We supply robot arms to builders of arc welding cells, who bolt them to their own pedestals and sell the cell under their own name. We need a six-axis welding robot arm, delivered with torch, wire feeder, spool carrier and power source; the control cabinet is bought separately.

1. Volume: 400 a year.
2. Payload: 6 kg at the tool flange, torch included, with its centre of mass up to 100 mm ahead of the flange and 50 mm off its axis.
3. Reach: tool flange 1,500 mm from the base's vertical axis.
4. Movement: at least ±150° about the base. The three axes that carry the arm turn at 130°/s or more, the wrist axes at 200°/s or more.
5. Repeatability: ±0.1 mm at the welding tip.
6. Welding: 350 A MIG/MAG at 60% duty. The torch cable must not hang in a loop that can catch on fixtures.
7. Wire: ISO 544 spools up to 103 mm wide and 20 kg, carried on the robot.
8. Pedestal: top 400 mm square, eight M16 bolts at (±130, ±170) and (±170, ±130) mm from the centre.
9. Tools: our customers' tools fit a 66 h7 spigot with a 45 mm bore and six M4 threads on a 54 mm circle.
10. Mass: the whole set, power source included, at most 220 kg.
11. Supply: 220 V three-phase for the drives, at most 6 kVA.
12. Surroundings: spatter, grinding dust. Motors, plugs and gears sealed to IP65.
13. Overrun: if control fails, the base, shoulder and elbow movements must stop without breaking a main part of the arm. Whatever is damaged must be replaceable.
14. Factory cost: €9,000 without the power source.

The maker is a general machinery firm with milling, turning, sheet metal, welding and assembly, and the usual outside foundries, forges, moulders, extruders, gear cutters, printers and coaters.

The designer's answer:

**1. What 6 kg asks at full stretch**

I call the axes J1 to J6, from base to flange. The shoulder stands 142 mm ahead of J1. The lower arm is 580 mm, and the wrist centre lies √(200² + 681²) = 710 mm from the elbow. That gives 1,432 mm to the wrist centre and, with 157.5 mm more, 1,589 mm to the flange.

The payload alone asks 6 × 9.81 × 1.55 m = 91 N m of J2. With the links and welding gear I estimate 500 N m at J2 and 170 N m at J3. J5 sees 6 × 9.81 × 0.26 = 15 N m, or about 20 with the wrist's own weight. J6 sees 6 × 9.81 × 0.05 = 2.9 N m.

**2. The elbow motor rides on the elbow**

A parallel link would keep J3's motor and reducer, 11.1 kg, down at the shoulder. It would save 11.1 × 9.81 × 0.58 = 63 N m of J2's 500, and cost a second link with its bearings. A plain serial arm is cheaper.

**3. Leads up the middle of the base**

Leads looped outside at 200 mm radius would need about 1,150 mm of slack for 330° of turning, all of it exposed to spatter. J1 therefore gets a hollow cycloidal reducer with a fixed tube through it. The tube's 46 mm bore takes a 28 mm bundle beside a 15 mm welding lead.

**4. Drives, axis by axis**

| Axis | Asked, N m | Rated / peak, N m | Ratio | Top speed |
|---|---|---|---|---|
| J1 | about 500, accelerating | 410 / 1,225 | 125 | 143°/s |
| J2 | about 500 | 412 / 1,029 | 121 | 148°/s |
| J3 | about 170 | 167 / 412 | 121 | 148°/s |
| J4 | about 25 | 68 / 200 | 80 | 222°/s |
| J5 | about 20 | 24 / 51 | 80 | 222°/s |
| J6 | 2.9 | 8 / 20 | 48 | 360°/s |

J1's figure takes about 60 kg m² to 2.50 rad/s in 0.3 s.

J1 and J3 use the same type of 1.3 kW motor, which serves the cost aim. It can't hold J2: 4.1 × 121 × 0.8 = 397 N m. The 2 kW motor gives 6.4 × 121 × 0.8 = 620 N m.

J2's reducer works over its rating at full stretch, though under half its peak. The next size would need a larger barrel and cost more, and welding rarely dwells at full stretch. At 500 N m and 15 rpm it lasts about 6,000 × (412 / 500)^(10/3) = 3,100 hours. The builders must say whether that is enough; if not, the next size goes in.

The reducers' own bearings carry J1 to J5; the flange turns in a crossed roller bearing.

**5. A one-sided forearm**

A closed tube would bury the torch cable, and a fork would need a second cheek. I put the forearm beam wholly on one side, its inner face 77 mm from the J4 axis. The 16 mm cable then lies on that axis and enters the wrist from above.

The J5 and J6 motors sit at the rear of the forearm. Belts on centres of 312 and 367 mm drive the wrist, so the motors don't load its tip.

J4 turns on a hollow strain wave unit. Clips 440 mm apart along the wrist leads hold them on both sides of it, so ±150° twists them by 341° a metre; the cables allow 360°.

**6. A 45 mm bore in a small wrist**

The hollow strain wave unit at J4 has a 36 mm bore in a 142 mm flange. One with 45 mm would outgrow J6's housing of about 121 mm, and would be a third costly unit. J6 uses a belt (16:64), bevels (15:30) and spur gears (14:84) around the open bore.

Tooth play of 0.1 mm at 42 mm radius would be 0.13 mm at a tip 55 mm off the axis, most of the allowed band. A second, sprung gear removes it. Three springs of 31 N at 32.5 mm give 3.0 N m, against the payload's 2.9 at rest. Spring tolerance and J6's acceleration can use that up, so stronger springs have to be worked out.

**7. Spool low, feeder high**

On the elbow, a full spool would add 20 × 9.81 × 0.58 = 114 N m to J2. It goes on the turret. The feeder stays behind the elbow, which keeps the torch cable to 890 mm. A free conduit joins the two; its slack bows out beside the arm.

**8. What gives way in an overrun**

J1's stop is a 20 mm mild steel pin, 186 mm from the axis. Peak torque puts 1,225 / 0.186 = 6.6 kN on it, 20 mm above its seat. That is 169 MPa, under the steel's 225 at this thickness. A crash bends the pin, which is then changed. Bending it takes some 20 kN; whether the base's iron boss and the turret's lug bear it is still to be calculated.

J2 and J3 have hardened pins in the arm that meet polyurethane buffers 2° past the range. At J2's peak the 12 mm pin bears 11.8 kN at 6.5 mm, about 450 MPa. A crash asks more: about 50 kg m² at 2.58 rad/s carry 166 J, and over the buffer's 6 mm that is at least 28 kN. It would press the pin's cast hole to about 300 MPa, past A356-T6's yield of about 200, so J2 and J3 need a replaceable part that yields before the arm does. Its size, and the room for it in the joints, have to be worked out.

**9. Cast links for 400 a year**

Die casting tools for links this large wouldn't pay back at 400 a year, and welded boxes would need jigs and stress relief for every link. Sand casting needs only patterns and cores. It asks for draft, 3 mm of machining stock and openings for the cores.

- Base: grey iron. Its deck grows from 7 mm at the drum to 18 mm at the hub, where the arm's moment enters.
- Turret: ductile iron.
- Lower arm, elbow, forearm, wrist, shoulder cap and forearm cover: A356-T6. The lower arm is a hollow beam with 7 mm walls. Taken as a box 153 × 86 mm, J2's peak torque stresses it to 8 MPa. Even trebled at the edge of a 60 mm opening, that is about 25 MPa, against a fatigue strength of about 60.

**Making the rest**

- Flat covers, motor plates and the J2 and J3 stops: laser-cut mild steel; the stops are then milled.
- Feeder housing: 1.5 mm DC01, laser cut and bent.
- Shafts and wrist rings: turned C45 or 42CrMo4; gears hobbed.
- Driven pulleys, rear cap and torch mount: 6061, turned or milled.
- Bought: servo motors with brakes and absolute encoders, reducers, bevels, belts, bearings, seals, connectors, torch, wire drive, spool hub and power source.

**Assembly**

1. Fit the stop pin to the base. Fit J1's reducer and motor to the turret, lower it on the base and bolt it from below.
2. Fit the cable tube, then J2's reducer, stop and motor.
3. Bolt on the lower arm, then the elbow with its J3 drive.
4. Build the wrist and join it to the forearm. Plug the wrist leads into the J5 and J6 motors, lower the motors into the forearm and fit their belts.
5. Slide the forearm into the elbow and screw it from behind. Fit the J4 drive and the feeder's shelf.
6. Draw the wrist leads through to the base, pull in the other leads, clamp them, grease and close the covers.
7. Fit torch, feeder and spool. Set the axes to their drilled zero marks.

**Service**

Slotted plates tension the three belts. Changing J4's belt means removing the feeder and drawing back the wrist leads, the price of running them through that axis.

**Check against the brief**

1. Volume: not shown. The processes suit 400 a year, but the shop's hours for them must be added up.
2. Payload 6 kg: carried, but J2, and J3 slightly, exceed their continuous ratings at full stretch. Whether J2's hours suffice stays open; life there is to be tested.
3. Reach: met, 1,589 mm.
4. Movement: met, ±165° about the base; 143°/s or more for the arm, 222°/s or more for the wrist. The controller must stop short where torch or feeder would meet another link.
5. Repeatability: to be tested. Above 3 N m the sprung gear yields and J6's play returns, so the stronger springs must go in first.
6. Welding: torch rated 350 A, lead 70 mm². Heating at 60% duty is to be tested. The torch cable lies along the forearm with 21 mm of slack; how far it bows at the ends of J5's travel is to be tested. The wire conduit does bow outside.
7. Spool: met for width, as the hub takes 103 mm, and for static load. 200 N at 100 mm bends the 6 mm bracket to about 30 MPa, of the steel's 235. J1's starts add only 2.2 m/s² to gravity's 9.81.
8. Pedestal: met, eight 17.5 mm holes on the given pattern, the usual clearance for M16. The bolts have 0.75 mm of play all round; 16.5 mm holes would leave only 0.25 mm, and the builders would have to drill their pedestals closely.
9. Tool flange: met, 66 h7 spigot, 45 mm bore and six M4 threads on 54 mm.
10. Mass: met by estimate, 198 kg; to be weighed.
11. Supply: to be tested. The motors' rated outputs add up to 5.3 kW. They rarely work at rating together, but losses and starting peaks come on top. The hardest cycle's draw must be calculated before release, and accelerations limited if it passes 6 kVA.
12. IP65: not yet met on the base's connectors; to be tested on motors, plugs and gear cases. The shells of base, arm and elbow are open to the air. The backs of the power and encoder connectors stand in the base's shell, beside the backup battery's bare board and its plugs, so all of these need sealed covers with glands for their leads. The room for them inside the connector plate is still to be checked.
13. Overrun: not yet met on J2 and J3, whose crash would damage the arm. J1's pin holds peak torque; crashes on all three axes are to be tested. The J2 and J3 pins are pressed into blind holes inside the joint, so changing one means taking the joint apart.
14. Cost: not costed; quotes for drives and castings are needed to set against the €9,000. The shared motor, sand castings, serial layout and J6 gear train serve it.

The model that follows still has the old J2 and J3 stops, the weaker J6 springs and bare connector backs. I won't release it before the new stops, springs and connector covers are in.

design.py (build123d, millimetres) builds the pieces and their assembly, and ends with product, the parts list, where each made piece names the folder of its shop programs. Part 1 of 5:

FILE: design.py
"""A six-axis arc welding robot with a hollow wrist, wire feeder, spool, torch and power source.

The arm points to -x. Each link is drawn in its own frame, with the lower arm upright, the forearm level and the torch down.
"""
import math
from bisect import bisect
from dataclasses import dataclass, replace
from functools import cache
from itertools import accumulate

from build123d import *


# ---------------------------------------------------------------- axes
SHOULDER_X, SHOULDER_Z = -142, 495
ARM_LENGTH, ELBOW_RISE, FOREARM_LENGTH, WRIST_LENGTH = 580, 200, 681, 157.5
POSE_J2, POSE_J3, POSE_J5 = 4, -3, -6.5
J2_RANGE, J3_RANGE = (-70, 135), (-85, 85)

FLOOR = Location()
ARM = Pos(SHOULDER_X, 0, SHOULDER_Z) * Rot(0, -POSE_J2, 0)
ELBOW = ARM * Pos(0, 0, ARM_LENGTH) * Rot(0, -POSE_J3, 0)
FOREARM = ELBOW * Pos(0, 0, ELBOW_RISE)
WRIST = FOREARM * Pos(-FOREARM_LENGTH, 0, 0) * Rot(0, -POSE_J5, 0)

BACK, FRONT, FAR, NEAR, UP, DOWN = (Vector(v) for v in ((1, 0, 0), (-1, 0, 0), (0, 1, 0), (0, -1, 0), (0, 0, 1), (0, 0, -1)))
STOCK = 3  # machining stock on castings
DRAFT = 1.3  # degrees
LEAD_IN = 0.5  # chamfer of seats and spigots
PLAY = 0.04  # off the shaft of a pilot
SLOT_RUN = 2  # between the centres of a dowel slot's two ends
PITCH = {3: 0.5, 4: 0.7, 5: 0.8, 6: 1, 8: 1.25, 10: 1.5, 12: 1.75, 14: 2}
CLEAR = {3: 3.4, 4: 4.5, 5: 5.5, 6: 6.6, 8: 9, 10: 11, 12: 13.5, 14: 15.5}
STANDING = (Align.CENTER, Align.CENTER, Align.MIN)


# ---------------------------------------------------------------- sketches and solids
def facing(point, way):
    """The plane through point that looks along way."""
    way = Vector(way).normalized()
    across = FAR if abs(way.X) > 0.99 else (BACK - way * way.X).normalized()
    return Plane(Vector(point), x_dir=across, z_dir=way)


def seat(point, way, turn=0):
    """The place of a piece whose z axis stands on point along way."""
    return facing(point, way).location * Rot(0, 0, turn)


def polar(r, angle, about=(0, 0)):
    return about[0] + r * math.cos(math.radians(angle)), about[1] + r * math.sin(math.radians(angle))


def ring(point, way, pcd, angles, start=0):
    """Points of a bolt circle: so many, evenly spaced, or at the angles given."""
    angles = [start + 360 * k / angles for k in range(angles)] if isinstance(angles, int) else angles
    return [facing(point, way).from_local_coords(polar(pcd / 2, a)) for a in angles]


def moved(points, way, by):
    return [Vector(p) + Vector(way) * by for p in points]


def lifted(axis, level, u, v):
    return Vector({"X": (level, u, v), "Y": (u, level, v), "Z": (u, v, level)}[axis])


def corners(points, inset=0):
    """The circles that round a polygon of (u, v, radius), taken anticlockwise and set in by inset."""
    circles = []
    for before, (u, v, r), after in zip(points[-1:] + points[:-1], points, points[1:] + points[:1]):
        a, b = Vector(u - before[0], v - before[1]).normalized(), Vector(after[0] - u, after[1] - v).normalized()
        r = max(r - inset, min(r, 3)) if a.cross(b).Z > 0 else -r - inset
        centre = Vector(u, v) + Vector(-a.Y - b.Y, a.X + b.X) * ((r + inset) / (1 + a.dot(b)))
        circles.append((centre.X, centre.Y, r))
    return circles


def oblong(u0, u1, v0, v1, r):
    return corners([(u0, v0, r), (u1, v0, r), (u1, v1, r), (u0, v1, r)])


def kidney(radius, half, angle, hand=1):
    """The circles of a curved slot that reaches by angle to both sides of the u axis; hand -1 lays it opposite."""
    first, last = ((*polar(hand * radius, a), half) for a in (-angle, angle))
    return [first, (0, 0, radius + half - 0.1), last, (0, 0, half + 0.1 - radius)]


def sector(inner, outer, angle, r=1):
    """The circles of a part of a ring that reaches by angle to both sides of the u axis."""
    corner = lambda radius, hand: (*polar(radius + 0.02, hand * (angle - math.degrees(r / radius))), r)
    return [corner(outer - r, -1), (0, 0, outer), corner(outer - r, 1), corner(inner + r, 1), (0, 0, -inner), corner(inner + r, -1)]


def wrapped(circles, axis="Z", level=0, inset=0):
    """The outline of tangents and arcs that runs anticlockwise round circles (u, v, r); a negative r is a hollow."""
    circles = [(u, v, r - inset) for u, v, r in circles]
    pairs = list(zip(circles, circles[1:] + circles[:1]))
    normals = [math.degrees(math.atan2(b[1] - a[1], b[0] - a[0]) - math.acos((a[2] - b[2]) / math.dist(a[:2], b[:2]))) for a, b in pairs]
    edges = []
    for k, (a, b) in enumerate(pairs):
        sweep = (normals[k] - normals[k - 1]) % 360 - 360 * (a[2] < 0)
        edges.append(Edge.make_three_point_arc(*(lifted(axis, level, *polar(a[2], normals[k - 1] + sweep * f, a)) for f in (0, 0.5, 1))))
        edges.append(Edge.make_line(*(lifted(axis, level, *polar(c[2], normals[k], c)) for c in (a, b))))
    return Wire(edges)


def slab(circles, axis, start, end, parting=None, draft=DRAFT, edge=(0, 0)):
    """That outline drawn from start to end, leaning in by the draft on both sides of the parting; edge rounds its two ends."""
    levels = [start, parting, end] if parting is not None and start < parting < end else [start, end]
    lean = lambda level: 0 if parting is None else abs(level - parting) * math.tan(math.radians(draft))
    solid = Solid.make_loft([wrapped(circles, axis, level, lean(level)) for level in levels], ruled=True)
    for radius, k in zip(edge, (0, -1)):
        if radius:
            solid = solid.fillet(radius, solid.faces().sort_by(getattr(Axis, axis))[k].edges())
    return solid


def chamfered(profile):
    """The points of a profile of (r, z) or (r, z, chamfer)."""
    points = []
    for before, here, after in zip(profile[-1:] + profile[:-1], profile, profile[1:] + profile[:1]):
        for other in (before, after) if len(here) > 2 else (None,):
            f = here[2] / math.dist(here[:2], other[:2]) if other else 0
            points.append(tuple(here[k] + f * (other[k] - here[k]) if other else here[k] for k in (0, 1)))
    return points


def turned(profile, point=(0, 0, 0), way=UP):
    """That profile revolved about an axis through point along way."""
    section = Face(Wire.make_polygon([(r, 0, z) for r, z in chamfered(profile)]))
    return Solid.revolve(section, 360, Axis.Z).moved(seat(point, way))


def rod(d, point, way, length, draft=0):
    end = d / 2 - length * math.tan(math.radians(draft))
    return turned([(0, 0), (d / 2, 0), (end, length), (0, length)], point, way)


def block(x0, x1, y0, y1, z0, z1):
    return Solid.make_box(x1 - x0, y1 - y0, z1 - z0, Plane((x0, y0, z0)))


def blended(solid, radius, where):
    """Fillets the edges whose middles satisfy where(point)."""
    return solid.fillet(radius, [e for e in solid.edges() if where(e.position_at(0.5))])


# ---------------------------------------------------------------- machined features
@dataclass
class Cut:
    """A machined feature. The tool comes from way; at are its mouths; over is how far the metal may stand above them."""
    kind: str
    name: str
    way: Vector
    at: list
    d: float = 0
    depth: float = 0
    over: float = 0
    outline: object = None
    pitch: float = 0
    through: bool = False
    island: float = 0
    runout: float = 1  # of the drill past the reamer

    @property
    def drilled(self):
        """Diameter and full depth of the drilled hole."""
        if self.kind == "tap":
            return round((self.d - self.pitch) * 20 + 0.01) / 20, self.depth + (0 if self.through else 3 * self.pitch)
        if self.kind == "ream":
            return round(self.d - 0.2, 1), self.depth + (0 if self.through else self.runout)
        return self.d, self.depth

    def solids(self):
        if self.outline:
            return [Solid.extrude(Face(self.outline).translate(self.way * -self.depth), self.way * (self.depth + self.over))]
        r, (core, deep) = self.d / 2, self.drilled
        if self.kind in ("drill", "tap", "ream") and not self.through:
            floor = [(0, -deep - core / 2 * math.tan(math.radians(20))), (core / 2, -deep)]
            floor += [(core / 2, -self.depth)] * (deep > self.depth) + [(r, -self.depth)] * (self.kind != "drill")
        else:
            floor = [(0, -self.depth), (r, -self.depth)]
        mouth = [(r, -LEAD_IN), (r + LEAD_IN, 0), (0, 0)] if self.kind == "seat" else [(r, self.over), (0, self.over)]
        return [turned([(max(q, self.island / 2), z) for q, z in floor + mouth], p, self.way) for p in self.at]


def points(at):
    return [Vector(p) for p in at] if isinstance(at, list) else [Vector(at)]


def skim(name, way, at, over=2 * STOCK):
    """All that stands beyond the plane is milled off."""
    return Cut("skim", name, way, points(at), 2000, 0, over)


def pocket(name, way, outline, depth=0, over=0):
    return Cut("pocket", name, way, [outline.position_at(0)], 0, depth, over, outline)


def bore(name, way, at, d, depth, over=0):
    return Cut("bore", name, way, points(at), d, depth, over)


def fit(name, way, at, d, depth):
    """An H7 seat with its lead-in."""
    return Cut("seat", name, way, points(at), d, depth)


def sink(name, way, at, d, depth, over=0):
    """A counterbore or spot face."""
    return Cut("sink", name, way, points(at), d, depth, over)


def drill(name, way, at, d, depth, through=True, over=0):
    return Cut("drill", name, way, points(at), d, depth, over, through=through)


def tap(name, way, at, d, depth, through=False, over=0, pitch=0):
    return Cut("tap", name, way, points(at), d, depth, over, pitch=pitch or PITCH[d], through=through)


def ream(name, way, at, d, depth, through=False, runout=1):
    return Cut("ream", name, way, points(at), d, depth, through=through, runout=runout)


def dowel_slot(name, way, at, pilot, d, depth, through=False):
    """It points at the pilot, so that the pilot alone centres the piece and the dowel only clocks it"""
    outward, width = (at - Vector(pilot)).normalized(), d + PLAY
    ends = [at + outward * (hand * SLOT_RUN / 2) for hand in (-1, 1)]
    outline = wrapped([(hand * SLOT_RUN / 2, 0, width / 2) for hand in (-1, 1)]).moved(Plane(at, x_dir=outward, z_dir=way).location)
    return Cut("slot", name, way, ends, width, depth, outline=outline, through=through)


def hole_and_slot(way, dowels, d, length):
    """For a pair of dowels that stand half their length out of the other piece."""
    return ream("first dowel", way, dowels[0], d, length / 2 + 0.5), dowel_slot("second dowel", way, dowels[1], dowels[0], d, length / 2 + 0.5)


def zero_mark(way, at):
    """A drilled dot. Each joint has one on both sides of its seam, and they meet at the axis's zero"""
    return drill("zero mark", way, at, 3, 1, through=False, over=1)


def machined(blank, cuts):
    with BuildPart() as piece:
        add(blank)
        for cut in cuts:
            add(cut.solids(), mode=Mode.SUBTRACT)
    return piece.part


def xyz(point):
    return [round(v, 4) for v in Vector(point)]


def thread(male, d, pitch, start, end):
    return [{"male": male, "d": d, "pitch": pitch, "from": xyz(start), "to": xyz(end)}]


def threads(cuts):
    return [t for c in cuts if c.kind in ("tap", "thread") for p in c.at for t in thread(False, c.d, c.pitch, p, p - c.way * c.depth)]


# ================================================================ base
FOOT, FOOT_T, FOOT_R, PAD_Z = 400, 20, 50, 24
ANCHOR_WIDE, ANCHOR_NARROW, ANCHOR_D = 170, 130, 17.5
ANCHORS = [(sx * a, sy * b, PAD_Z - 2) for a, b in ((ANCHOR_WIDE, ANCHOR_NARROW), (ANCHOR_NARROW, ANCHOR_WIDE)) for sx in (1, -1) for sy in (1, -1)]
DRUM_D, DRUM_TOP, BASE_WALL, DISC_R = 348, 250, 6, 170
BOX_HALF, BOX_TOP, BOX_REAR, BOX_BLEND = 113, 240, 275, 22
HATCH = (-86, 86, 46, 212)  # opening behind the connector plate
DECK_UNDER, DECK_WEB, DECK_Z, DECK_TOP = 154, 165, 172, 176  # the ribbed deck that carries the J1 reducer
DECK_HUB_R, DECK_FACE_R, DECK_TAPER_R, DRAIN_R = 72, 88, 138, 130  # the deck thickens toward its hub, where the arm's moment enters
DECK_SLOPE = (DECK_WEB - DECK_UNDER + STOCK) / (DECK_TAPER_R - DECK_HUB_R)
DECK_RIB = [(DECK_FACE_R, 162, 1), (170, 135, 1), (170, DECK_Z, 1), (DECK_FACE_R, DECK_Z, 1)]  # runs out in the taper, clear of the milled face
FACE_RING, ARM_RING, FACE_RING_DEPTH = 56, 44, 1.5  # bores of the O-rings in the faces under the reducers, squeezed 25%
GREASE_PLUG = (10, 1, 8)  # thread, pitch, length
CLAMP_REACH, CLAMP_RIM, CLAMP_FOOT, CLAMP_GAP = 10, 3, 2, 6  # twin clamps: from the bores to their screws, wall, foot, between the bores
BASE_BUNDLE, ARM_BUNDLE, ELBOW_BUNDLE, WRIST_BUNDLE, WELD_LEAD = 28, 24, 15, 12, 15


def twin(bundle):
    """Across a clamp: the middle of the bundle's bore, of the welding lead's bore, and of its screws."""
    half = (bundle + CLAMP_GAP + WELD_LEAD) / 2
    return bundle / 2 - half, half - WELD_LEAD / 2, half + CLAMP_REACH


BASE_CLAMP = Vector(104, 0, 92)
BASE_CLAMP_SCREWS = [BASE_CLAMP + way * twin(BASE_BUNDLE)[2] for way in (FAR, NEAR)]
EARTH_AT = Vector(68, 0, DECK_UNDER)
POST_R, POST_ANGLE, POST_TOP = 208, 25, 292
# J1's stop is a soft steel pin in a boss that ties roof, drum and deck. It bears the drive's peak torque;
# a crash at full speed bends it over by some 10 mm at 20 kN, and it is then changed
STOP_X, STOP_BOSS, STOP_PIN_D, STOP_PIN_SEAT, STOP_PIN_TOP, STOP_SCREW_Z = 186, 21, 20, 40, 286, 245
STOP_SLEEVE_BORE, STOP_SLEEVE_D = 19.5, 26
STOP_GUSSET = [(158, DECK_WEB, 1), (174, DECK_WEB, 8), (STOP_X + STOP_BOSS, 196, 12), (STOP_X + STOP_BOSS, BOX_TOP, 1), (158, BOX_TOP, 1)]
PLATE_SCREWS = [(BOX_REAR, y, z) for y in (-96, 96) for z in (36, 129, 222)]

# hollow cycloidal reducer of the 50C class, from its carrier's face
J1_CARRIER_D, J1_CARRIER_H, J1_CARRIER_PCD, J1_CARRIER_N = 140, 68, 108, 8
J1_CASE_D, J1_FLANGE_D, J1_FLANGE_Z, J1_FLANGE_T, J1_CASE_PCD, J1_CASE_N = 188, 222, 28, 22, 205, 8
J1_TUBE_D, J1_TUBE_WALL, J1_TUBE_TOP, J1_TUBE_PCD = 50, 2, 292, 72
J1_CARRIER_SCREWS = ring((0, 0, DECK_UNDER), DOWN, J1_CARRIER_PCD, J1_CARRIER_N)
J1_TUBE_SCREWS = ring((0, 0, DECK_UNDER), DOWN, J1_TUBE_PCD, 4, 45)
DRAIN_Z = DECK_WEB - DECK_SLOPE * (DECK_TAPER_R - DRAIN_R)
DRAINS = ring((0, 0, DRAIN_Z), DOWN, 2 * DRAIN_R, 8, 22.5)
J1_DOWEL, J1_DOWEL_D, J1_DOWEL_L = Vector(*polar(J1_CARRIER_PCD / 2, 22.5), DECK_Z), 8, 20
J1_DRAIN, DRAIN_RING = Vector(*polar(J1_CARRIER_PCD / 2, -22.5), DECK_UNDER), 8  # old grease leaves here, behind the connector plate


def box_outline():
    """The rear box, whose sides blend into the drum."""
    reach, y = DRUM_D / 2 + BOX_BLEND - 0.5, BOX_HALF + BOX_BLEND
    x = math.sqrt(reach ** 2 - y ** 2)
    half = [(BOX_REAR - 6, BOX_HALF - 12, 12), (x, y, -BOX_BLEND), (*polar(DRUM_D / 2 - 14, math.degrees(math.atan2(y, x)) + 2), 12)]
    return half + [(u, -v, r) for u, v, r in half[::-1]]


@cache
def base_skin():
    half = FOOT / 2
    with BuildPart() as skin:
        add(slab(oblong(-half, half, -half, half, FOOT_R), "Z", -STOCK, FOOT_T, parting=FOOT_T, draft=2))
        add(rod(DRUM_D, (0, 0, FOOT_T), UP, DRUM_TOP + STOCK - FOOT_T, 1.1))
        on_drum = lambda p: abs(math.hypot(p.X, p.Y) - DRUM_D / 2) < 5
        fillet([e for e in skin.edges() if on_drum(p := e.position_at(0.5)) and abs(p.Z - FOOT_T) < 0.1], 6)
        add(slab(box_outline(), "Z", FOOT_T, BOX_TOP, parting=FOOT_T, draft=1.05, edge=(0, 4)))
        pad = corners([(107, 199, 4), (112, 160, 20), (160, 112, 20), (199, 107, 4), (199, 199, FOOT_R - 1)])
        with PolarLocations(0, 4):
            add(slab(pad, "Z", FOOT_T, PAD_Z, parting=FOOT_T, draft=10))
        with PolarLocations(POST_R, 2, -POST_ANGLE, 4 * POST_ANGLE):
            add(slab(oblong(-10, 10, -14, 14, 5), "Z", BOX_TOP - 2, POST_TOP, parting=BOX_TOP - 2, draft=2, edge=(0, 2)))
        add(slab(oblong(150, STOP_X + STOP_BOSS, -STOP_BOSS, STOP_BOSS, 12), "Z", BOX_TOP - 2, DRUM_TOP + STOCK, parting=BOX_TOP - 2, draft=2))
    return skin.part


@cache
def base_rooms():
    """The cores: under the deck and through the rear box, and the well above the deck."""
    low, high = DRUM_D / 2 - BASE_WALL, DRUM_D / 2 - BASE_WALL - 5
    taper = [(DECK_TAPER_R, DECK_WEB), (DECK_HUB_R, DECK_UNDER - STOCK), (0, DECK_UNDER - STOCK)]
    with BuildPart() as under:
        add(turned([(0, -35), (163, -35), (165, FOOT_T - 6), (low, FOOT_T + 6, 5), (low - 3, DECK_WEB, 6), *taper]))
        with BuildPart(mode=Mode.PRIVATE) as box:
            add(slab(oblong(100, BOX_REAR - 10, -BOX_HALF + BASE_WALL, BOX_HALF - BASE_WALL, 14), "Z", FOOT_T + BASE_WALL, BOX_TOP - BASE_WALL, parting=FOOT_T, draft=1.1, edge=(5, 5)))
            add(turned([*taper[::-1], (low + 2.5, DECK_WEB, 4), (low + 1.5, DRUM_TOP), (0, DRUM_TOP)]), mode=Mode.SUBTRACT)
            add(slab(corners(STOP_GUSSET), "Y", -STOP_BOSS, STOP_BOSS), mode=Mode.SUBTRACT)
        add(box.part)
        with PolarLocations(0, 7, 45, 315):
            add(slab(corners(DECK_RIB), "Y", -3, 3), mode=Mode.SUBTRACT)
        add([rod(18, (p.X, p.Y, DECK_Z), DOWN, DECK_Z - p.Z, DRAFT) for p in BASE_CLAMP_SCREWS], mode=Mode.SUBTRACT)
        add([slab(oblong(*HATCH, 14), "X", BOX_REAR - 20, BOX_REAR + 20), slab(oblong(BOX_REAR, BOX_REAR + 50, -BOX_HALF - 10, BOX_HALF + 10, 5), "Z", FOOT_T, BOX_TOP + 8)])
    well = turned([(0, DECK_TOP + STOCK), (80, DECK_TOP + STOCK), (88, DECK_Z), (high + 1, DECK_Z, 6), (high, DRUM_TOP + STOCK), (high - 2, DRUM_TOP + 35), (0, DRUM_TOP + 35)])
    return under.part, well


@cache
def base_casting():
    return base_skin() - base_rooms()


BASE_CUTS = [
    skim("foot", DOWN, (0, 0, 0)),
    bore("underside of the deck", DOWN, (0, 0, DECK_UNDER), 2 * DECK_FACE_R, 0, STOCK + 1),
    drill("carrier screws", DOWN, J1_CARRIER_SCREWS, CLEAR[10], DECK_Z - DECK_UNDER + 8),
    tap("cable tube screws", DOWN, J1_TUBE_SCREWS, 4, 8),
    tap("earth screw", DOWN, EARTH_AT, 5, 8),
    tap("grease drain", DOWN, J1_DRAIN, GREASE_PLUG[0], 10, pitch=GREASE_PLUG[1]),
    drill("grease way", DOWN, J1_DRAIN, 6, DECK_Z - DECK_UNDER),
    tap("harness clamp screws", DOWN, BASE_CLAMP_SCREWS, 5, 10),
    drill("anchor holes", DOWN, moved(ANCHORS, DOWN, PAD_Z - 2), ANCHOR_D, PAD_Z),
    pocket("locating face", DOWN, wrapped(oblong(-60, 60, FOOT / 2 - 1, FOOT / 2 + 24, 10)), FOOT_T + 1),
    pocket("rim of the drum", UP, wrapped([(-0.5, 0, 172), (0.5, 0, 172)], "Z", DRUM_TOP), over=STOCK + 1),
    bore("top of the deck", UP, (0, 0, DECK_TOP), 170, 0, STOCK + 1),
    pocket("top of the stop's boss", UP, wrapped(oblong(156, STOP_X + STOP_BOSS + 6, -STOP_BOSS - 6, STOP_BOSS + 6, 10), "Z", DRUM_TOP), over=STOCK + 1),
    ream("stop pin", UP, (STOP_X, 0, DRUM_TOP), STOP_PIN_D, STOP_PIN_SEAT),
    fit("carrier pilot", UP, (0, 0, DECK_TOP), J1_CARRIER_D, DECK_TOP - DECK_Z),
    bore("O-ring recess", UP, (0, 0, DECK_Z), FACE_RING + 4, FACE_RING_DEPTH),
    bore("cable way", UP, (0, 0, DECK_Z - FACE_RING_DEPTH), J1_TUBE_D + 1, DECK_Z - DECK_UNDER),
    dowel_slot("carrier dowel", UP, J1_DOWEL, UP * DECK_Z, J1_DOWEL_D, J1_DOWEL_L / 2 + 1),
    sink("drain's O-ring recess", UP, (J1_DRAIN.X, J1_DRAIN.Y, DECK_Z), DRAIN_RING + 4, FACE_RING_DEPTH),
    sink("anchor spot faces", UP, ANCHORS, 30, 0, 3),
]
BASE_DRAINS = drill("drain holes", DOWN, DRAINS, 9, DECK_Z - DRAIN_Z + 1, over=1)
BASE_JIG = [
    tap("connector plate screws", BACK, PLATE_SCREWS, 5, 15, through=True),
    tap("stop pin's set screw", BACK, (STOP_X + STOP_BOSS, 0, STOP_SCREW_Z), 5, STOP_BOSS - STOP_PIN_D / 2 + 1, through=True, over=1),
    zero_mark(FAR, (0, DISC_R, DRUM_TOP - 6)),
]
STOP_PIN = [(0, 0), (STOP_PIN_D / 2 - PLAY / 2, 0, 1), (STOP_PIN_D / 2 - PLAY / 2, STOP_PIN_TOP - DRUM_TOP + STOP_PIN_SEAT, 1), (0, STOP_PIN_TOP - DRUM_TOP + STOP_PIN_SEAT)]


def make_base():
    return machined(base_casting(), [BASE_DRAINS, *BASE_CUTS, *BASE_JIG])


def make_j1_stop_pin():
    return revolved(STOP_PIN)


# ================================================================ motors and reducers, as the castings meet them
@dataclass(frozen=True)
class Servo:
    frame: float
    length: float
    pilot: float
    pcd: float
    screw: int
    flange: float
    shaft: float
    reach: float
    key: float  # DIN 6885
    key_top: float


@dataclass(frozen=True)
class Cycloidal:
    """Heights are taken from the case's seat toward the output."""
    flange: float
    flange_t: float
    spigot: float
    spigot_l: float
    pcd: float
    screw: int
    output: float
    output_z: float
    output_pcd: float
    output_screw: int
    dowel: int
    seat_y: float
    motor_y: float


@dataclass(frozen=True)
class EndStop:
    """A steel sector under some of a reducer's case screws, with a buffer on each end; a pin in the arm's hub runs between them."""
    rv: Cycloidal
    travel: tuple
    screws: int
    middle: float  # its angle on the case
    pin: int
    pin_length: int
    pin_angle: float

    @property
    def half(self):
        return 180 - (self.travel[1] - self.travel[0]) / 2 - OVERRUN - math.degrees(math.asin((BUFFER_L + self.pin / 2) / (self.rv.pcd / 2)))

    @property
    def angles(self):
        """Of its screws, from its middle, with the next screw on each side."""
        return [(k - (self.screws + 1) / 2) * 360 / RV_CASE_N for k in range(self.screws + 2)]

    def pin_at(self, y, z):
        return ring((0, y, z), FAR, self.rv.pcd, [self.pin_angle])[0]

    @property
    def pin_tip(self):
        return self.rv.seat_y + self.rv.flange_t + STOP_T / 2


@dataclass(frozen=True)
class Belt:
    pitch: float
    teeth: int
    driven: int
    driver: int
    width: float
    groove: float
    depth: float
    under: float  # the pulley's rim lies so far under the pitch line

    def radius(self, teeth):
        return teeth * self.pitch / (2 * math.pi)

    @property
    def centres(self):
        step, c = self.radius(self.driven) - self.radius(self.driver), 100
        for _ in range(20):
            a = math.asin(step / c)
            c = ((self.teeth - (self.driven + self.driver) / 2) * self.pitch / 2 - a * step) / math.cos(a)
        return c


MAIN_MOTOR = Servo(130, 145, 110, 145, 8, 12, 22, 35, 6, 13.5)  # J1 and J3
J2_MOTOR = replace(MAIN_MOTOR, length=180)
J4_MOTOR, J5_MOTOR, J6_MOTOR = Servo(60, 146, 50, 70, 4, 7.5, 14, 30, 5, 9), Servo(60, 116, 50, 70, 4, 7.5, 11, 30, 4, 7), Servo(40, 122, 30, 46, 4, 6, 8, 30, 2, 4.8)
J2_RV = Cycloidal(190, 24, 160, 15, 175, 8, 135, 47, 96, 12, 10, 75, 30)  # 40E class
J3_RV = Cycloidal(145, 20, 122, 14, 134, 6, 105, 44, 70, 10, 8, 78, 0)  # 20E class
RV_CASE_N, RV_OUTPUT_ANGLES, RV_DOWEL_ANGLE = 16, (-30, 0, 30, 150, 180, 210), 90
STOP_T, STOP_FOOT, BUFFER_D, BUFFER_L, BUFFER_Z, OVERRUN = 18, 10, 10, 6, 13.5, 2  # the buffers touch so many degrees past the range, and are flat 4 to 5 further
J2_STOP, J3_STOP = EndStop(J2_RV, J2_RANGE, 5, 326.25, 12, 50, 178.75), EndStop(J3_RV, J3_RANGE, 6, 0, 10, 40, 180)
J4_BELT, J5_BELT, J6_BELT = Belt(5, 87, 48, 30, 9, 3.4, 2.2, 0.57), Belt(3, 256, 48, 48, 9, 2, 1.3, 0.38), Belt(3, 285, 64, 16, 9, 2, 1.3, 0.38)  # HTD
INPUT_SEAL = (45, 62, 8)  # on the input gears of J1, J2 and J3
THIN_BEARING = (60, 78, 10)  # 6812
TIGHT = 0.03  # N7 seats of outer rings that only one shoulder locates; the k5 journals are drawn at their nominal size
PILOT_DEPTH, BARREL_END, HUB_Y, MOTOR_PLATE_T = 6, 116, 119, 5


def motor_screws(motor, point, way):
    return ring(point, way, motor.pcd, 4, 45)


def motor_seat(point, way):
    """Pilot, seal seat and threads for a main motor."""
    pilot_floor = Vector(point) - way * PILOT_DEPTH
    return [
        fit("motor pilot", way, point, MAIN_MOTOR.pilot, PILOT_DEPTH),
        fit("input seal seat", way, pilot_floor, INPUT_SEAL[1], INPUT_SEAL[2]),
        tap("motor screws", way, motor_screws(MAIN_MOTOR, point, way), MAIN_MOTOR.screw, 15),
    ]


def motor_core(point, way, depth):
    """The same seats as cast, with their stock."""
    steps = [(MAIN_MOTOR.pilot, PILOT_DEPTH - STOCK), (INPUT_SEAL[1], PILOT_DEPTH + INPUT_SEAL[2] - STOCK), (INPUT_SEAL[0] + 3, depth)]
    return [rod(d - 2 * STOCK, Vector(point) + way * 5, -way, deep + 5) for d, deep in steps]


def case_screws(rv, x, z):
    return ring((x, rv.seat_y, z), FAR, rv.pcd, RV_CASE_N, 180 / RV_CASE_N)


def reducer_seat(rv, x, z):
    """The far end of a barrel, bored for a cycloidal reducer, and the way for its input gear."""
    return [
        bore("end of the barrel", FAR, (x, BARREL_END, z), rv.flange + 26, 0, STOCK + 1),
        bore("room for the reducer's flange", FAR, (x, BARREL_END, z), rv.flange + 2, BARREL_END - rv.seat_y),
        fit("reducer seat", FAR, (x, rv.seat_y, z), rv.spigot, rv.spigot_l + 1),
        tap("reducer screws", FAR, case_screws(rv, x, z), rv.screw, 2 * rv.screw),
        *motor_seat((x, rv.motor_y, z), NEAR),
        bore("way for the input gear", NEAR, (x, rv.motor_y + PILOT_DEPTH + INPUT_SEAL[2], z), INPUT_SEAL[0] + 3, 6),
    ]


def grease_ports(centre, radius, inner, angles):
    """Radial grease holes in a barrel."""
    ways = [Vector(math.cos(math.radians(a)), 0, math.sin(math.radians(a))) for a in angles]
    return [tap("grease port", w, Vector(centre) + w * radius, GREASE_PLUG[0], 10, over=2, pitch=GREASE_PLUG[1]) for w in ways] + [drill("grease way", w, Vector(centre) + w * radius, 6, radius - inner + 1) for w in ways]


# ================================================================ turret
DISC_UNDER, DISC_TOP, TURRET_HALF, TURRET_WALL = 252, 297, 102, 5
BARREL_R, CAP_Y, CAP_END = 106, -104, -178
TURRET_SIDE = [(-215, 284, 12), (199, 284, 12), (199, 441, 12), (-70, 544, 20), (-215, 500, 20)]
LID_SLOPE, LID_CENTRE = 21, Vector(84, 0, 480)
LID_WAY = Vector(math.sin(math.radians(LID_SLOPE)), 0, math.cos(math.radians(LID_SLOPE)))
LID_HALF, LID_WIDE = 116, 96
LID_SCREWS = [facing(LID_CENTRE, LID_WAY).from_local_coords((u, v)) for u in (-104, 0, 104) for v in (-86, 86)]
CAP_OUTLINE = [(0, 0, BARREL_R - 2), (-32, -146, -40), (52, -118, 34), (62, -80, 36)]
CAP_FACE = [(0, 0, 73), (-12, -124, -44), (57, -116, 14), (58, -70, 17)]
LOBE_PORT, LOBE_PORT_D = Vector(54, -80, -113), 44  # cored opening under the cap's lobe, a full wall away from the barrel's bore
CAP_SCREW_R, CAP_SCREW_ANGLES = 96, (65, 178, 250)
CAP_SCREWS = [Vector(u, CAP_Y, v) for u, v in (polar(CAP_SCREW_R, a, (SHOULDER_X, SHOULDER_Z)) for a in CAP_SCREW_ANGLES)]
OUTLET, OUTLET_Y = [(-80, 288, 8), (10, 288, 8), (10, 400, 8), (-54, 400, 16), (-80, 374, 16)], 146  # the harness leaves here
OUTLET_SCREWS = [(x, OUTLET_Y, z) for x, z in ((-71, 308), (1, 308), (1, 391), (-67, 378))]
OUTLET_HOLE, WELD_OUTLET = Vector(-31, OUTLET_Y, 327), Vector(-28, OUTLET_Y, 365)
EYES = [Vector(-18, -134, 388), Vector(36, 134, 388)]
PAD_Y = 105
BRACKET_SCREWS = [Vector(x, -PAD_Y, z) for x in (54, 104) for z in (320, 345, 370)]
LUG_R, LUG_HALF = 196, 14
J1_SEAT_Z = DECK_Z + J1_FLANGE_Z + J1_FLANGE_T
J1_MODULE, J1_PINION_TEETH, J1_GEAR_TEETH, J1_GEAR_Z, J1_GEAR_T = 1.5, 27, 104, 246, 14
J1_MOTOR_AT = Vector(J1_MODULE * (J1_PINION_TEETH + J1_GEAR_TEETH) / 2, 0, 308)
GEAR_ROOF, TURRET_FLOOR, TUBE_SEAL_Z, TUBE_SEAL, CENTRE_BOSS_TOP = 263, 270, 282, (50, 72, 8), 288
J1_CASE_SCREWS = ring((0, 0, J1_SEAT_Z), DOWN, J1_CASE_PCD, J1_CASE_N, 180 / J1_CASE_N)
J1_PORTS = [Vector(14, y, TURRET_FLOOR + 5) for y in (-62, 62)]
J2_ROOM_R, J2_RING_Y, HUB_RING_TOP = 64, 49, 247
HUB_RIB = [(86, 240, 1), (110, 240, 1), (146, 255, 1), (167, 255, 1), (167, DISC_TOP - 2, 1), (86, DISC_TOP - 2, 1)]


def shifted(circles, du, dv):
    return [(u + du, v + dv, r) for u, v, r in circles]


def turret_body(wall):
    """The box between disc and barrel: waisted in front, flared behind."""
    half = TURRET_HALF + 2 - wall
    front = turned([(0, 262), (164 - wall, 262), (164 - wall, 300), (158 - wall, 325), (160 - 1.1 * wall, 352), (176 - 1.4 * wall, 382), (250 - 1.4 * wall, 455), (250 - wall, 600), (0, 600)])
    rear = turned([(0, 262), (DISC_R - 2 - 1.3 * wall, 262), (DISC_R - 2 - 1.3 * wall, 288), (226 - 1.3 * wall, 356), (226 - 1.3 * wall, 600), (0, 600)])
    side = corners([(u, TURRET_FLOOR - wall if wall and v < 300 else v - 1.2 * wall * (v > 400), r + wall) for u, v, r in TURRET_SIDE], wall)
    with BuildPart() as body:
        add(slab(side, "Y", -half, half, parting=0, edge=(6, 6)))
        add([block(-300, -100, -150, 150, 260, 620) - front, block(100, 300, -150, 150, 260, 620) - rear], mode=Mode.SUBTRACT)
    return body.part


@cache
def turret_skin():
    axis = Vector(SHOULDER_X, 0, SHOULDER_Z)
    with BuildPart() as skin:
        add(turned([(0, DISC_UNDER - STOCK), (DISC_R, DISC_UNDER - STOCK), (DISC_R, DISC_TOP, 2), (90, DISC_TOP + 4), (0, DISC_TOP + 4)]))
        add(rod(230, (0, 0, J1_SEAT_Z - STOCK), UP, 40))
        add([turret_body(0), rod(62, (J1_MOTOR_AT.X, 0, J1_GEAR_Z - 10), UP, 20)])
        add(turned([(0, -50), (BARREL_R - 1.2, -50), (BARREL_R, 0), (BARREL_R - 2.4, BARREL_END + STOCK), (0, BARREL_END + STOCK)], axis, FAR))
        add(slab([(u, v, r + 1.2 * (k == 0) + 1) for k, (u, v, r) in enumerate(shifted(CAP_OUTLINE, SHOULDER_X, SHOULDER_Z))], "Y", CAP_Y - STOCK, 0, parting=0, draft=1.1))
        add(slab(corners(OUTLET), "Y", 60, OUTLET_Y + STOCK, parting=60))
        for eye in EYES:
            way = math.copysign(1, eye.Y)
            add(slab(oblong(eye.X - 18, eye.X + 18, 290, eye.Z + STOCK, 14), "Y", *sorted((60 * way, eye.Y + 17 * way)), parting=60 * way, edge=(10, 0) if way < 0 else (0, 10)))
            add(slab(oblong(42, 116, 306, 384, 8), "Y", *sorted((60 * way, (PAD_Y + STOCK) * way)), parting=60 * way))
        add(slab(oblong(-LUG_R, -160, 256, 284, 4), "Y", -LUG_HALF, LUG_HALF, parting=0, draft=3))
    return skin.part


@cache
def turret_rooms():
    """The cores: the inside with the motor barrel, the underside, and the reducer's end of the barrel."""
    axis, lid, motor = Vector(SHOULDER_X, 0, SHOULDER_Z), facing(LID_CENTRE, LID_WAY), J1_MOTOR_AT
    pad = axis + FAR * (J2_RV.motor_y - STOCK)
    with BuildPart() as inside:
        add(turret_body(TURRET_WALL))
        add(rod(2 * BARREL_R - 6, axis + FAR * J2_RING_Y, FAR, 100), mode=Mode.SUBTRACT)
        add(turned([(0, CAP_Y - 40), (BARREL_R - 8.5, CAP_Y - 40), (BARREL_R - 6, 0), (BARREL_R - 7, J2_RING_Y, 4), (0, J2_RING_Y)], axis, FAR))
        add([rod(2 * J2_ROOM_R + 12, pad, FAR, 30), *(rod(24, p, FAR, 30) for p in motor_screws(MAIN_MOTOR, pad, NEAR))], mode=Mode.SUBTRACT)
        add([rod(22, c.at[0] - c.way * 1.5, -c.way, BARREL_R - J2_ROOM_R - 2) for c in J2_PORTS if c.kind == "tap"], mode=Mode.SUBTRACT)
        add(rod(LOBE_PORT_D, axis + LOBE_PORT, NEAR, 64, 1.5))
        add([rod(20, p + NEAR * 5, FAR, 30) for p in CAP_SCREWS], mode=Mode.SUBTRACT)
        add([slab(oblong(-97, 98, -79, 79, 14), "Z", -30, 20).moved(lid.location), slab(oblong(-LID_HALF - 2, 140, -115, 115, 10), "Z", 0, 30).moved(lid.location)])
        add([slab(oblong(x - 8, x + 8, 310, 380, 7), "Y", -PAD_Y, 9 - PAD_Y) for x in {p.X for p in BRACKET_SCREWS}], mode=Mode.SUBTRACT)
        add([slab(corners(OUTLET, 17), "Y", 70, OUTLET_Y + 30, parting=70), slab(corners([(u, max(v, 294), r + 4) for u, v, r in OUTLET], 6), "Y", 70, OUTLET_Y - 12, parting=60)])
        add([slab(oblong(p.X - 11, p.X + 11, 302, 356, 9), "Y", *sorted((math.copysign(70, p.Y), p.Y + math.copysign(9, p.Y))), parting=math.copysign(70, p.Y)) for p in EYES])
        add(rod(94, (0, 0, 260), UP, CENTRE_BOSS_TOP - 260), mode=Mode.SUBTRACT)
        add(turned([(0, 260), (36, 260), (36, motor.Z - 18), (42, motor.Z - 12), (60, motor.Z - 11), (60, motor.Z + STOCK), (0, motor.Z + STOCK)], (motor.X, 0, 0)), mode=Mode.SUBTRACT)
        add([rod(28, (p.X, p.Y, 260), UP, motor.Z + STOCK - 260) for p in motor_screws(MAIN_MOTOR, motor, UP)], mode=Mode.SUBTRACT)
        add([rod(24, (p.X, p.Y, 260), UP, p.Z - 260) for p in J1_PORTS], mode=Mode.SUBTRACT)
        add(motor_core(motor, UP, motor.Z - GEAR_ROOF - 3) + motor_core(axis + FAR * J2_RV.motor_y, NEAR, PILOT_DEPTH + INPUT_SEAL[2] + 3))
    with BuildPart() as under:
        add(turned([(114, 200), (DISC_R - 6, 200), (DISC_R - 6, DISC_TOP - 6, 4), (91, DISC_TOP - 3), (91, HUB_RING_TOP, 3), (114, HUB_RING_TOP - 2, 2)]))
        add([block(-200, 200, -TURRET_HALF - 3, TURRET_HALF + 3, TURRET_FLOOR - TURRET_WALL, 320), rod(62, (motor.X, 0, J1_GEAR_Z - 10), UP, 60)], mode=Mode.SUBTRACT)
        with PolarLocations(0, 6, 30):
            add(slab(corners(HUB_RIB), "Y", -2.5, 2.5), mode=Mode.SUBTRACT)
        add(turned([(0, 200), (J1_CASE_D / 2 - STOCK, 200), (J1_CASE_D / 2 - STOCK, J1_SEAT_Z + 16), (81, J1_SEAT_Z + 16), (81, GEAR_ROOF - STOCK), (0, GEAR_ROOF - STOCK)]))
        add([rod(TUBE_SEAL[1] - 2 * STOCK, UP * J1_SEAT_Z, UP, TUBE_SEAL_Z - STOCK - J1_SEAT_Z), rod(J1_TUBE_D + 4 - 2 * STOCK, UP * J1_SEAT_Z, UP, CENTRE_BOSS_TOP - J1_SEAT_Z)])
        add(rod(2 * DISC_R - 20, (0, 0, 185), UP, J1_SEAT_Z - STOCK - 185))
    return inside.part, under.part, reducer_room(J2_RV, axis, J2_ROOM_R)


def reducer_room(rv, axis, radius):
    floor, step = rv.motor_y + PILOT_DEPTH + INPUT_SEAL[2] + 3, rv.seat_y - rv.spigot_l - 1 + STOCK
    spigot, flange = rv.spigot / 2 - STOCK, rv.flange / 2 + 1 - STOCK
    return turned([(0, floor), (radius - 1, floor, 3), (radius, step), (spigot, step), (spigot, rv.seat_y + STOCK), (flange, rv.seat_y + STOCK), (flange, BARREL_END + STOCK), (flange - 2, BARREL_END + 40), (0, BARREL_END + 40)], axis, FAR)


@cache
def turret_casting():
    return turret_skin() - turret_rooms()


TURRET_CUTS = [
    skim("J1 case face", DOWN, (0, 0, J1_SEAT_Z)),
    Cut("bore", "rim of the disc", DOWN, [Vector(0, 0, DISC_UNDER)], 2 * DISC_R + 4, 0, STOCK + 1, island=2 * DISC_R - 34),
    fit("J1 case seat", DOWN, (0, 0, J1_SEAT_Z), J1_CASE_D, 19),
    bore("gear chamber", DOWN, (0, 0, J1_SEAT_Z + 19), 168, GEAR_ROOF - J1_SEAT_Z - 19),
    fit("centre gear bearing seat", DOWN, (0, 0, GEAR_ROOF), THIN_BEARING[1], THIN_BEARING[2]),
    fit("cable tube seal seat", DOWN, (0, 0, GEAR_ROOF + THIN_BEARING[2]), TUBE_SEAL[1], TUBE_SEAL_Z - GEAR_ROOF - THIN_BEARING[2]),
    bore("cable way", DOWN, (0, 0, TUBE_SEAL_Z), J1_TUBE_D + 4, CENTRE_BOSS_TOP - TUBE_SEAL_Z + 1),
    tap("J1 grease ports", DOWN, [Vector(p.X, p.Y, GEAR_ROOF) for p in J1_PORTS], GREASE_PLUG[0], J1_PORTS[0].Z - GEAR_ROOF, through=True, pitch=GREASE_PLUG[1]),
    tap("J1 case screws", DOWN, J1_CASE_SCREWS, 8, 15),
    bore("J1 motor face", UP, J1_MOTOR_AT, 121, 0, STOCK + 1),
    sink("J1 motor screw faces", UP, motor_screws(MAIN_MOTOR, J1_MOTOR_AT, UP), 30, 0, STOCK + 1),
    *motor_seat(J1_MOTOR_AT, UP),
    bore("pinion chamber", UP, J1_MOTOR_AT + DOWN * (PILOT_DEPTH + INPUT_SEAL[2]), INPUT_SEAL[0] + 3, J1_MOTOR_AT.Z - PILOT_DEPTH - INPUT_SEAL[2] - J1_GEAR_Z + 3),
    sink("eye bolt faces", UP, EYES, 26, 0, STOCK + 1),
    tap("eye bolts", UP, EYES, 10, 20),
    pocket("cap face", NEAR, wrapped(shifted(CAP_OUTLINE, SHOULDER_X, SHOULDER_Z), "Y", CAP_Y, -5), over=STOCK + 1),
    bore("J2 motor face", NEAR, (SHOULDER_X, J2_RV.motor_y, SHOULDER_Z), 2 * J2_ROOM_R + 15, 0, STOCK + 1),
    sink("J2 motor screw faces", NEAR, motor_screws(MAIN_MOTOR, (SHOULDER_X, J2_RV.motor_y, SHOULDER_Z), NEAR), 26, 0, STOCK + 1),
    *reducer_seat(J2_RV, SHOULDER_X, SHOULDER_Z),
    tap("cap screws", NEAR, CAP_SCREWS, 5, 10),
    pocket("spool bracket pad", NEAR, wrapped(oblong(36, 122, 302, 390, 10), "Y", -PAD_Y), over=STOCK + 1),
    tap("spool bracket screws", NEAR, BRACKET_SCREWS, 6, 9, through=True),
    tap("spare bracket holes", FAR, [Vector(max(p.X, 62), PAD_Y + STOCK, p.Z) for p in BRACKET_SCREWS], 6, 9, through=True),
    pocket("slot in the spare pad", FAR, wrapped([(83, z, 5) for z in (319, 371)], "Y", PAD_Y + STOCK), 4, 1),
    pocket("outlet face", FAR, wrapped(corners([(u, max(v, 304), r) for u, v, r in OUTLET]), "Y", OUTLET_Y, -4), over=STOCK + 1),
    tap("outlet plate screws", FAR, OUTLET_SCREWS, 4, 8),
]
LID_CUTS = [tap("lid screws", LID_WAY, LID_SCREWS, 4, 8, through=True)]
J2_PORTS = grease_ports((SHOULDER_X, 53, SHOULDER_Z), BARREL_R - 2, J2_ROOM_R, (90, 205))
TURRET_MARKS = [zero_mark(FAR, (0, DISC_R, DISC_UNDER + 6)), zero_mark(FRONT, (SHOULDER_X - BARREL_R + 2, BARREL_END - 6, SHOULDER_Z))]


def make_turret():
    return machined(turret_casting(), TURRET_CUTS + LID_CUTS + J2_PORTS + TURRET_MARKS)


# ---------------------------------------------------------------- shoulder cap, drawn about the J2 axis
CAP_SKIRT, CAP_WALL, CAP_FLANGE = 34, 4.5, 10
CAP_HOLES = [Vector(u, CAP_Y - CAP_FLANGE, v) for u, v in (polar(CAP_SCREW_R, a) for a in CAP_SCREW_ANGLES)]


def cap_shell(wall):
    levels = [(CAP_OUTLINE, CAP_Y + STOCK + wall, wall - 0.1), (CAP_OUTLINE, CAP_Y - CAP_SKIRT + wall / 3, wall + 0.9), (CAP_FACE, CAP_END + wall, wall / 2)]
    return Solid.make_loft([wrapped(circles, "Y", y, inset) for circles, y, inset in levels], ruled=True)


@cache
def cap_rooms():
    bosses = [rod(27, (u, CAP_END, v), FAR, 90, 1.5) for u, v in (polar(CAP_SCREW_R + 1, a) for a in CAP_SCREW_ANGLES)]
    return cap_shell(CAP_WALL) - bosses


@cache
def cap_casting():
    return cap_shell(0) - cap_rooms()


CAP_CUTS = [
    skim("rim", FAR, (0, CAP_Y, 0)),
    *[pocket("screw notch", NEAR, wrapped([(*polar(CAP_SCREW_R, a), 6), (*polar(CAP_SCREW_R + 16, a), 6)], "Y", CAP_Y - CAP_FLANGE), over=52) for a in CAP_SCREW_ANGLES],
    drill("screw holes", NEAR, CAP_HOLES, CLEAR[5], CAP_FLANGE),
]


def make_shoulder_cap():
    return machined(cap_casting(), CAP_CUTS)


# ================================================================ lower arm
def section(x, y0, y1, z0, z1, n, mid, slope):
    """The outline across X at x: y0 to y1 wide at height mid, z0 to z1 high; n says how full it is above and below."""
    y, half, edges = (y0 + y1) / 2, (y1 - y0) / 2, []
    for high, power in zip((z1 - mid, z0 - mid), n):
        lean = min(slope * abs(high), 0.6 * half)
        turns = [k * math.pi / 400 for k in range(401)]
        rise = [abs(math.sin(t)) ** (2 / power) if 0 < k < 400 else 0 for k, t in enumerate(turns)]
        fine = [Vector(x, y + (half - lean * r) * math.copysign(abs(math.cos(t)) ** (2 / power), math.cos(t)), mid + high * r) for t, r in zip(turns, rise)]
        run = [0, *accumulate((b - a).length for a, b in zip(fine, fine[1:]))]
        spots = [(bisect(run, s := run[-1] * k / 16) - 1, s) for k in range(1, 16)]
        path = [fine[0], *(fine[i] + (fine[i + 1] - fine[i]) * ((s - run[i]) / (run[i + 1] - run[i])) for i, s in spots), fine[-1]]
        ways = [Vector(0, -lean, way * high).normalized() * (run[-1] / 16) for way in (1, -1)]
        edges.append(Edge.make_spline(path, ways, parameters=list(range(17)), scale=False))
    return Wire(edges)


def even(rows, count=26):
    """Rows at even steps, on curves that pass through the given ones and never overshoot them."""
    steps = [b[0] - a[0] for a, b in zip(rows, rows[1:])]
    rates = [[(v - u) / h for u, v in zip(a, b)] for a, b, h in zip(rows, rows[1:], steps)]
    slopes = [rates[0], *([2 * p * q / (p + q) if p * q > 0 else 0 for p, q in zip(a, b)] for a, b in zip(rates, rates[1:])), rates[-1]]
    for i in range(count):
        s, k = i * sum(steps) / (count - 1), 0
        while k < len(steps) - 1 and s > steps[k]:
            s, k = s - steps[k], k + 1
        t, h = s / steps[k], steps[k]
        yield [(1 + 2 * t) * (1 - t) ** 2 * a + t * (1 - t) ** 2 * h * p + t * t * (3 - 2 * t) * b + t * t * (t - 1) * h * q for a, b, p, q in zip(rows[k], rows[k + 1], slopes[k], slopes[k + 1])]


# along the arm, its front and back edge, its outer face, and how square that is
ARM_ROWS = [(0, -103, 103, 188, 9), (50, -99, 100, 195, 7), (105, -84, 98, 202, 5), (185, -63, 101, 208, 4), (275, -51, 103, 210, 3.6), (365, -52, 101, 208, 3.6), (450, -62, 93, 201, 4), (520, -75, 84, 186, 5), (ARM_LENGTH, -79, 79, 168, 7)]
ARM_INNER, ARM_PARTING, ARM_WALL = 122, 138, 7
LOW_HUB_R, LOW_HUB_TOP, LOW_FLOOR, TOP_HUB_R, TOP_HUB_TOP, TOP_FLOOR = 107, 191, 144, 82, 172, 140
ARM_WINDOWS, ARM_WINDOW_D = [(10, 185), (14, 399)], 60
ARM_PADS, ARM_PAD_X, ARM_PAD_Y = (185, 400), (20, 68), 213

RAMP_SLOPE, RAMP_H, RAMP_HALF = 24, 12, (42, 9)  # the lower clamp stands on a ramp, so that the harness leaves it along its J2 loop
RAMP_WAY = FAR.rotate(Axis.X, RAMP_SLOPE)
ARM_CLAMPS = [(Vector(10, LOW_FLOOR + RAMP_H, 62), RAMP_WAY), (Vector(0, TOP_FLOOR, ARM_LENGTH - 56), FAR)]
RAMP_SCREWS, ARM_CLAMP_SCREWS = [[p + way * twin(ARM_BUNDLE)[2] for way in (BACK, FRONT)] for p, _ in ARM_CLAMPS]
WASHER = (13, 24, 2.5)  # ISO 7089 M12, under the J2 output screws
LOAD_PLATE_T, LOAD_PLATE_HALF = 4, 11  # under the J3 output screws, which stand too close for washers
ARM_STOPS, PIN_PRESS = [(J2_STOP, 0), (J3_STOP, ARM_LENGTH)], 0.04  # the stop pins' holes are reamed so much under size
HUB_DRAINS = [Vector(0, LOW_FLOOR, 0), Vector(0, TOP_FLOOR, ARM_LENGTH)]  # grease goes in at the barrel, through the reducer and out here


def arm_beam(wall):
    along = Plane((0, 0, 0), x_dir=UP, z_dir=FAR)
    rows = [(s, x0 + wall, x1 - wall, ARM_INNER + wall, outer - wall, (n, 7), ARM_PARTING) for s, x0, x1, outer, n in even(ARM_ROWS)]
    return Solid.make_loft([along * section(*row, math.tan(math.radians(2))) for row in (rows[1:-1] if wall else rows)])


def arm_hub(radius, top, z):
    return blended(turned([(0, HUB_Y - STOCK), (radius - 0.6, HUB_Y - STOCK), (radius, ARM_PARTING), (radius - 1.5, top), (0, top)], (0, 0, z), FAR), 5, lambda p: p.Y > top - 0.1)


@cache
def arm_skin():
    with BuildPart() as skin:
        add(arm_beam(0))
        add([arm_hub(LOW_HUB_R, LOW_HUB_TOP, 0), arm_hub(TOP_HUB_R, TOP_HUB_TOP, ARM_LENGTH)])
        add([slab([(x, s, 13) for x in ARM_PAD_X], "Y", 185, ARM_PAD_Y, parting=185, draft=3, edge=(0, 2)) for s in ARM_PADS])
    return skin.part


@cache
def arm_rooms():
    """One core: the hollow beam, with prints through both hub pockets and both windows."""
    with BuildPart() as room:
        add(arm_beam(ARM_WALL))
        add([rod(2 * LOW_HUB_R - 12, (0, 100, 0), FAR, LOW_FLOOR - 100), rod(2 * TOP_HUB_R - 12, (0, 100, ARM_LENGTH), FAR, TOP_FLOOR - 100)], mode=Mode.SUBTRACT)
        add(rod(2 * LOW_HUB_R - 16, (0, LOW_FLOOR, 0), FAR, 90, DRAFT))
        add(slab([(0, ARM_LENGTH, TOP_HUB_R - 9), (4, ARM_LENGTH - 36, 52)], "Y", TOP_FLOOR, 230, parting=TOP_FLOOR))
        add([rod(ARM_WINDOW_D + 0.8, (x, ARM_PARTING, s), NEAR, 45, DRAFT) for x, s in ARM_WINDOWS])
        add([rod(stop.pin + 16, stop.pin_at(ARM_PARTING - 8, z), FAR, stop.pin_tip + stop.pin_length + 19 - ARM_PARTING, DRAFT) for stop, z in ARM_STOPS], mode=Mode.SUBTRACT)
        add(seat(*ARM_CLAMPS[0]) * slab(oblong(-RAMP_HALF[0], RAMP_HALF[0], -RAMP_HALF[1], RAMP_HALF[1], 5), "Z", -2 * RAMP_H, 0), mode=Mode.SUBTRACT)
    return room.part


@cache
def arm_casting():
    return arm_skin() - arm_rooms()


def output_screws(rv, y, z):
    return ring((0, y, z), FAR, rv.output_pcd, RV_OUTPUT_ANGLES)


def output_dowel(rv, z):
    return ring((0, rv.seat_y + rv.output_z, z), FAR, rv.output_pcd, [RV_DOWEL_ANGLE])[0]


def arm_end(stop, z, floor, radius, recess):
    rv = stop.rv
    face = rv.seat_y + rv.output_z
    return [
        bore("hub face", NEAR, (0, HUB_Y, z), 2 * radius + 4, 0, STOCK + 1),
        fit("reducer pilot", NEAR, (0, HUB_Y, z), rv.output, face - HUB_Y),
        bore("O-ring recess", NEAR, (0, face, z), ARM_RING + 4, FACE_RING_DEPTH),
        dowel_slot("output dowel", NEAR, output_dowel(rv, z), (0, face, z), rv.dowel, floor - face, through=True),
        ream("stop pin", NEAR, stop.pin_at(HUB_Y, z), stop.pin - PIN_PRESS, stop.pin_tip + stop.pin_length - HUB_Y, runout=0),
        *[pocket("screw recess", FAR, wrapped(shifted(kidney(rv.output_pcd / 2, recess, RV_OUTPUT_ANGLES[2], hand), 0, z), "Y", floor - 2), over=3) for hand in (1, -1)],
        drill("screw holes", FAR, output_screws(rv, floor - 2, z), CLEAR[rv.output_screw], floor - 2 - face),
        tap("grease drain", FAR, (0, floor, z), GREASE_PLUG[0], 10, over=1, pitch=GREASE_PLUG[1]),
        drill("grease way", FAR, (0, floor, z), 6, floor - face),
        zero_mark(FRONT, (0.5 - radius, HUB_Y + 6, z)) if z == 0 else zero_mark(BACK, (radius - 0.5, HUB_Y + 6, z)),
    ]


ARM_CUTS = [*arm_end(J2_STOP, 0, LOW_FLOOR, LOW_HUB_R, WASHER[1] / 2 + 2), *arm_end(J3_STOP, ARM_LENGTH, TOP_FLOOR, TOP_HUB_R, LOAD_PLATE_HALF + 1),
            tap("harness clamp screws", FAR, ARM_CLAMP_SCREWS, 5, 10), tap("ramp screws", RAMP_WAY, RAMP_SCREWS, 5, 10)]
PAD_TAPS = [tap("dress pack pads", FAR, [(x, ARM_PAD_Y, s) for s in ARM_PADS], 6, depth, through=True) for x, depth in zip(ARM_PAD_X, (16, 28))]


def make_lower_arm():
    return machined(arm_casting(), ARM_CUTS + PAD_TAPS)


def make_j3_load_plate():
    return plate(kidney(J3_RV.output_pcd / 2, LOAD_PLATE_HALF, RV_OUTPUT_ANGLES[2]), LOAD_PLATE_T, [([polar(J3_RV.output_pcd / 2, a) for a in RV_OUTPUT_ANGLES[:3]], CLEAR[J3_RV.output_screw])])


# ---------------------------------------------------------------- end stops of J2 and J3, on the reducer's flange
def stop_blank(stop):
    return plate(sector(stop.rv.spigot / 2 + 0.5, stop.rv.flange / 2 + 0.5, stop.half), STOP_T)


def stop_ends(stop):
    """Where the two buffers stand, and the way they face."""
    return [(Vector(*polar(stop.rv.pcd / 2, hand * stop.half), BUFFER_Z), Vector(*polar(1, hand * (stop.half + 90)))) for hand in (1, -1)]


def stop_cuts(stop):
    rv, (first, *own, last) = stop.rv, stop.angles
    room = 2 * rv.screw + 4
    return [
        bore("room for its screws' heads", UP, ring(UP * STOP_T, UP, rv.pcd, own), room, STOP_T - STOP_FOOT),
        drill("screw holes", UP, ring(UP * STOP_FOOT, UP, rv.pcd, own), CLEAR[rv.screw], STOP_FOOT),
        bore("room for the next screws' heads", DOWN, ring(ORIGIN, DOWN, rv.pcd, (first, last)), room, rv.screw + 0.5),
        *[tap("buffer stud", way, at, 4, 8) for at, way in stop_ends(stop)],
    ]


def make_j2_stop():
    return machined(stop_blank(J2_STOP), stop_cuts(J2_STOP))


def make_j3_stop():
    return machined(stop_blank(J3_STOP), stop_cuts(J3_STOP))


# ================================================================ elbow
TUBE_R, TUBE_FRONT, TUBE_REAR, RIBS_X, RIB_TOP = 81, -232, -46, (-136, -68), 286
RIB, RIB_HALF = [(18, 250, 1), (18, 262, 2), (9, 274, 14), (9, RIB_TOP, 3)], 46  # one flank, which blends into the tube
ELBOW_BOX, ELBOW_HALF = [(-216, 92, 4), (-189, 66, 4), (-50, 66, 4), (-50, 166, 4), (-216, 166, 4)], 67
WINDOW, SIDE_Y = (-197, -94, 79, 137), 65
GUSSET, GUSSET_Y = [(-214, 93, 6), (-68, -50, 20), (-20, 0, 6), (-20, 75, 6), (-150, 110, 6)], 62
J3_BARREL_R, SHELF_END, SHELF_UNDER, SHELF_Z = 84, 112, 67, 84
LOBE_FRONT, LOBE_END, LOBE_HALF = -74, -163, 57
J4_MOTOR_AT = Vector(LOBE_FRONT - MOTOR_PLATE_T, -J4_BELT.centres, ELBOW_RISE)
LOBE_SCREWS = [Vector(TUBE_REAR, J4_MOTOR_AT.Y + dy, ELBOW_RISE + dz) for dy in (-22, 18) for dz in (-46, 46)]
# hollow strain wave unit of size 32
J4_BODY_D, J4_BODY_REAR, J4_BODY_PCD, J4_FLANGE_D, J4_FLANGE_FRONT, J4_FLANGE_T, J4_FLANGE_PCD, BULKHEAD_REAR = 115, -205, 100, 142, -262, 20, 132, -192
J4_BODY_SCREWS = ring((BULKHEAD_REAR, 0, ELBOW_RISE), BACK, J4_BODY_PCD, 8, 22.5)
REAR_CAP_PILOT, REAR_CAP_PCD, REAR_CAP_ANGLES = 138, 150, (0, 60, 120, 240, 300)
REAR_CAP_SCREWS = ring((TUBE_REAR, 0, ELBOW_RISE), BACK, REAR_CAP_PCD, REAR_CAP_ANGLES)
SIDE_PLATE = [(-211, 94, 4), (-186, 70, 4), (-66, 70, 4), (-66, 146, 4), (-211, 146, 4)]
SIDE_SCREWS = [(x, SIDE_Y, z) for x, z in ((-202, 134), (-202, 98), (-90, 78), (-90, 134))]
SIDE_HOLE = Vector(-150, SIDE_Y, 102)
RISER_SCREWS = [Vector(x, y, SHELF_Z) for x in (4, 46) for y in (-42, 42)]
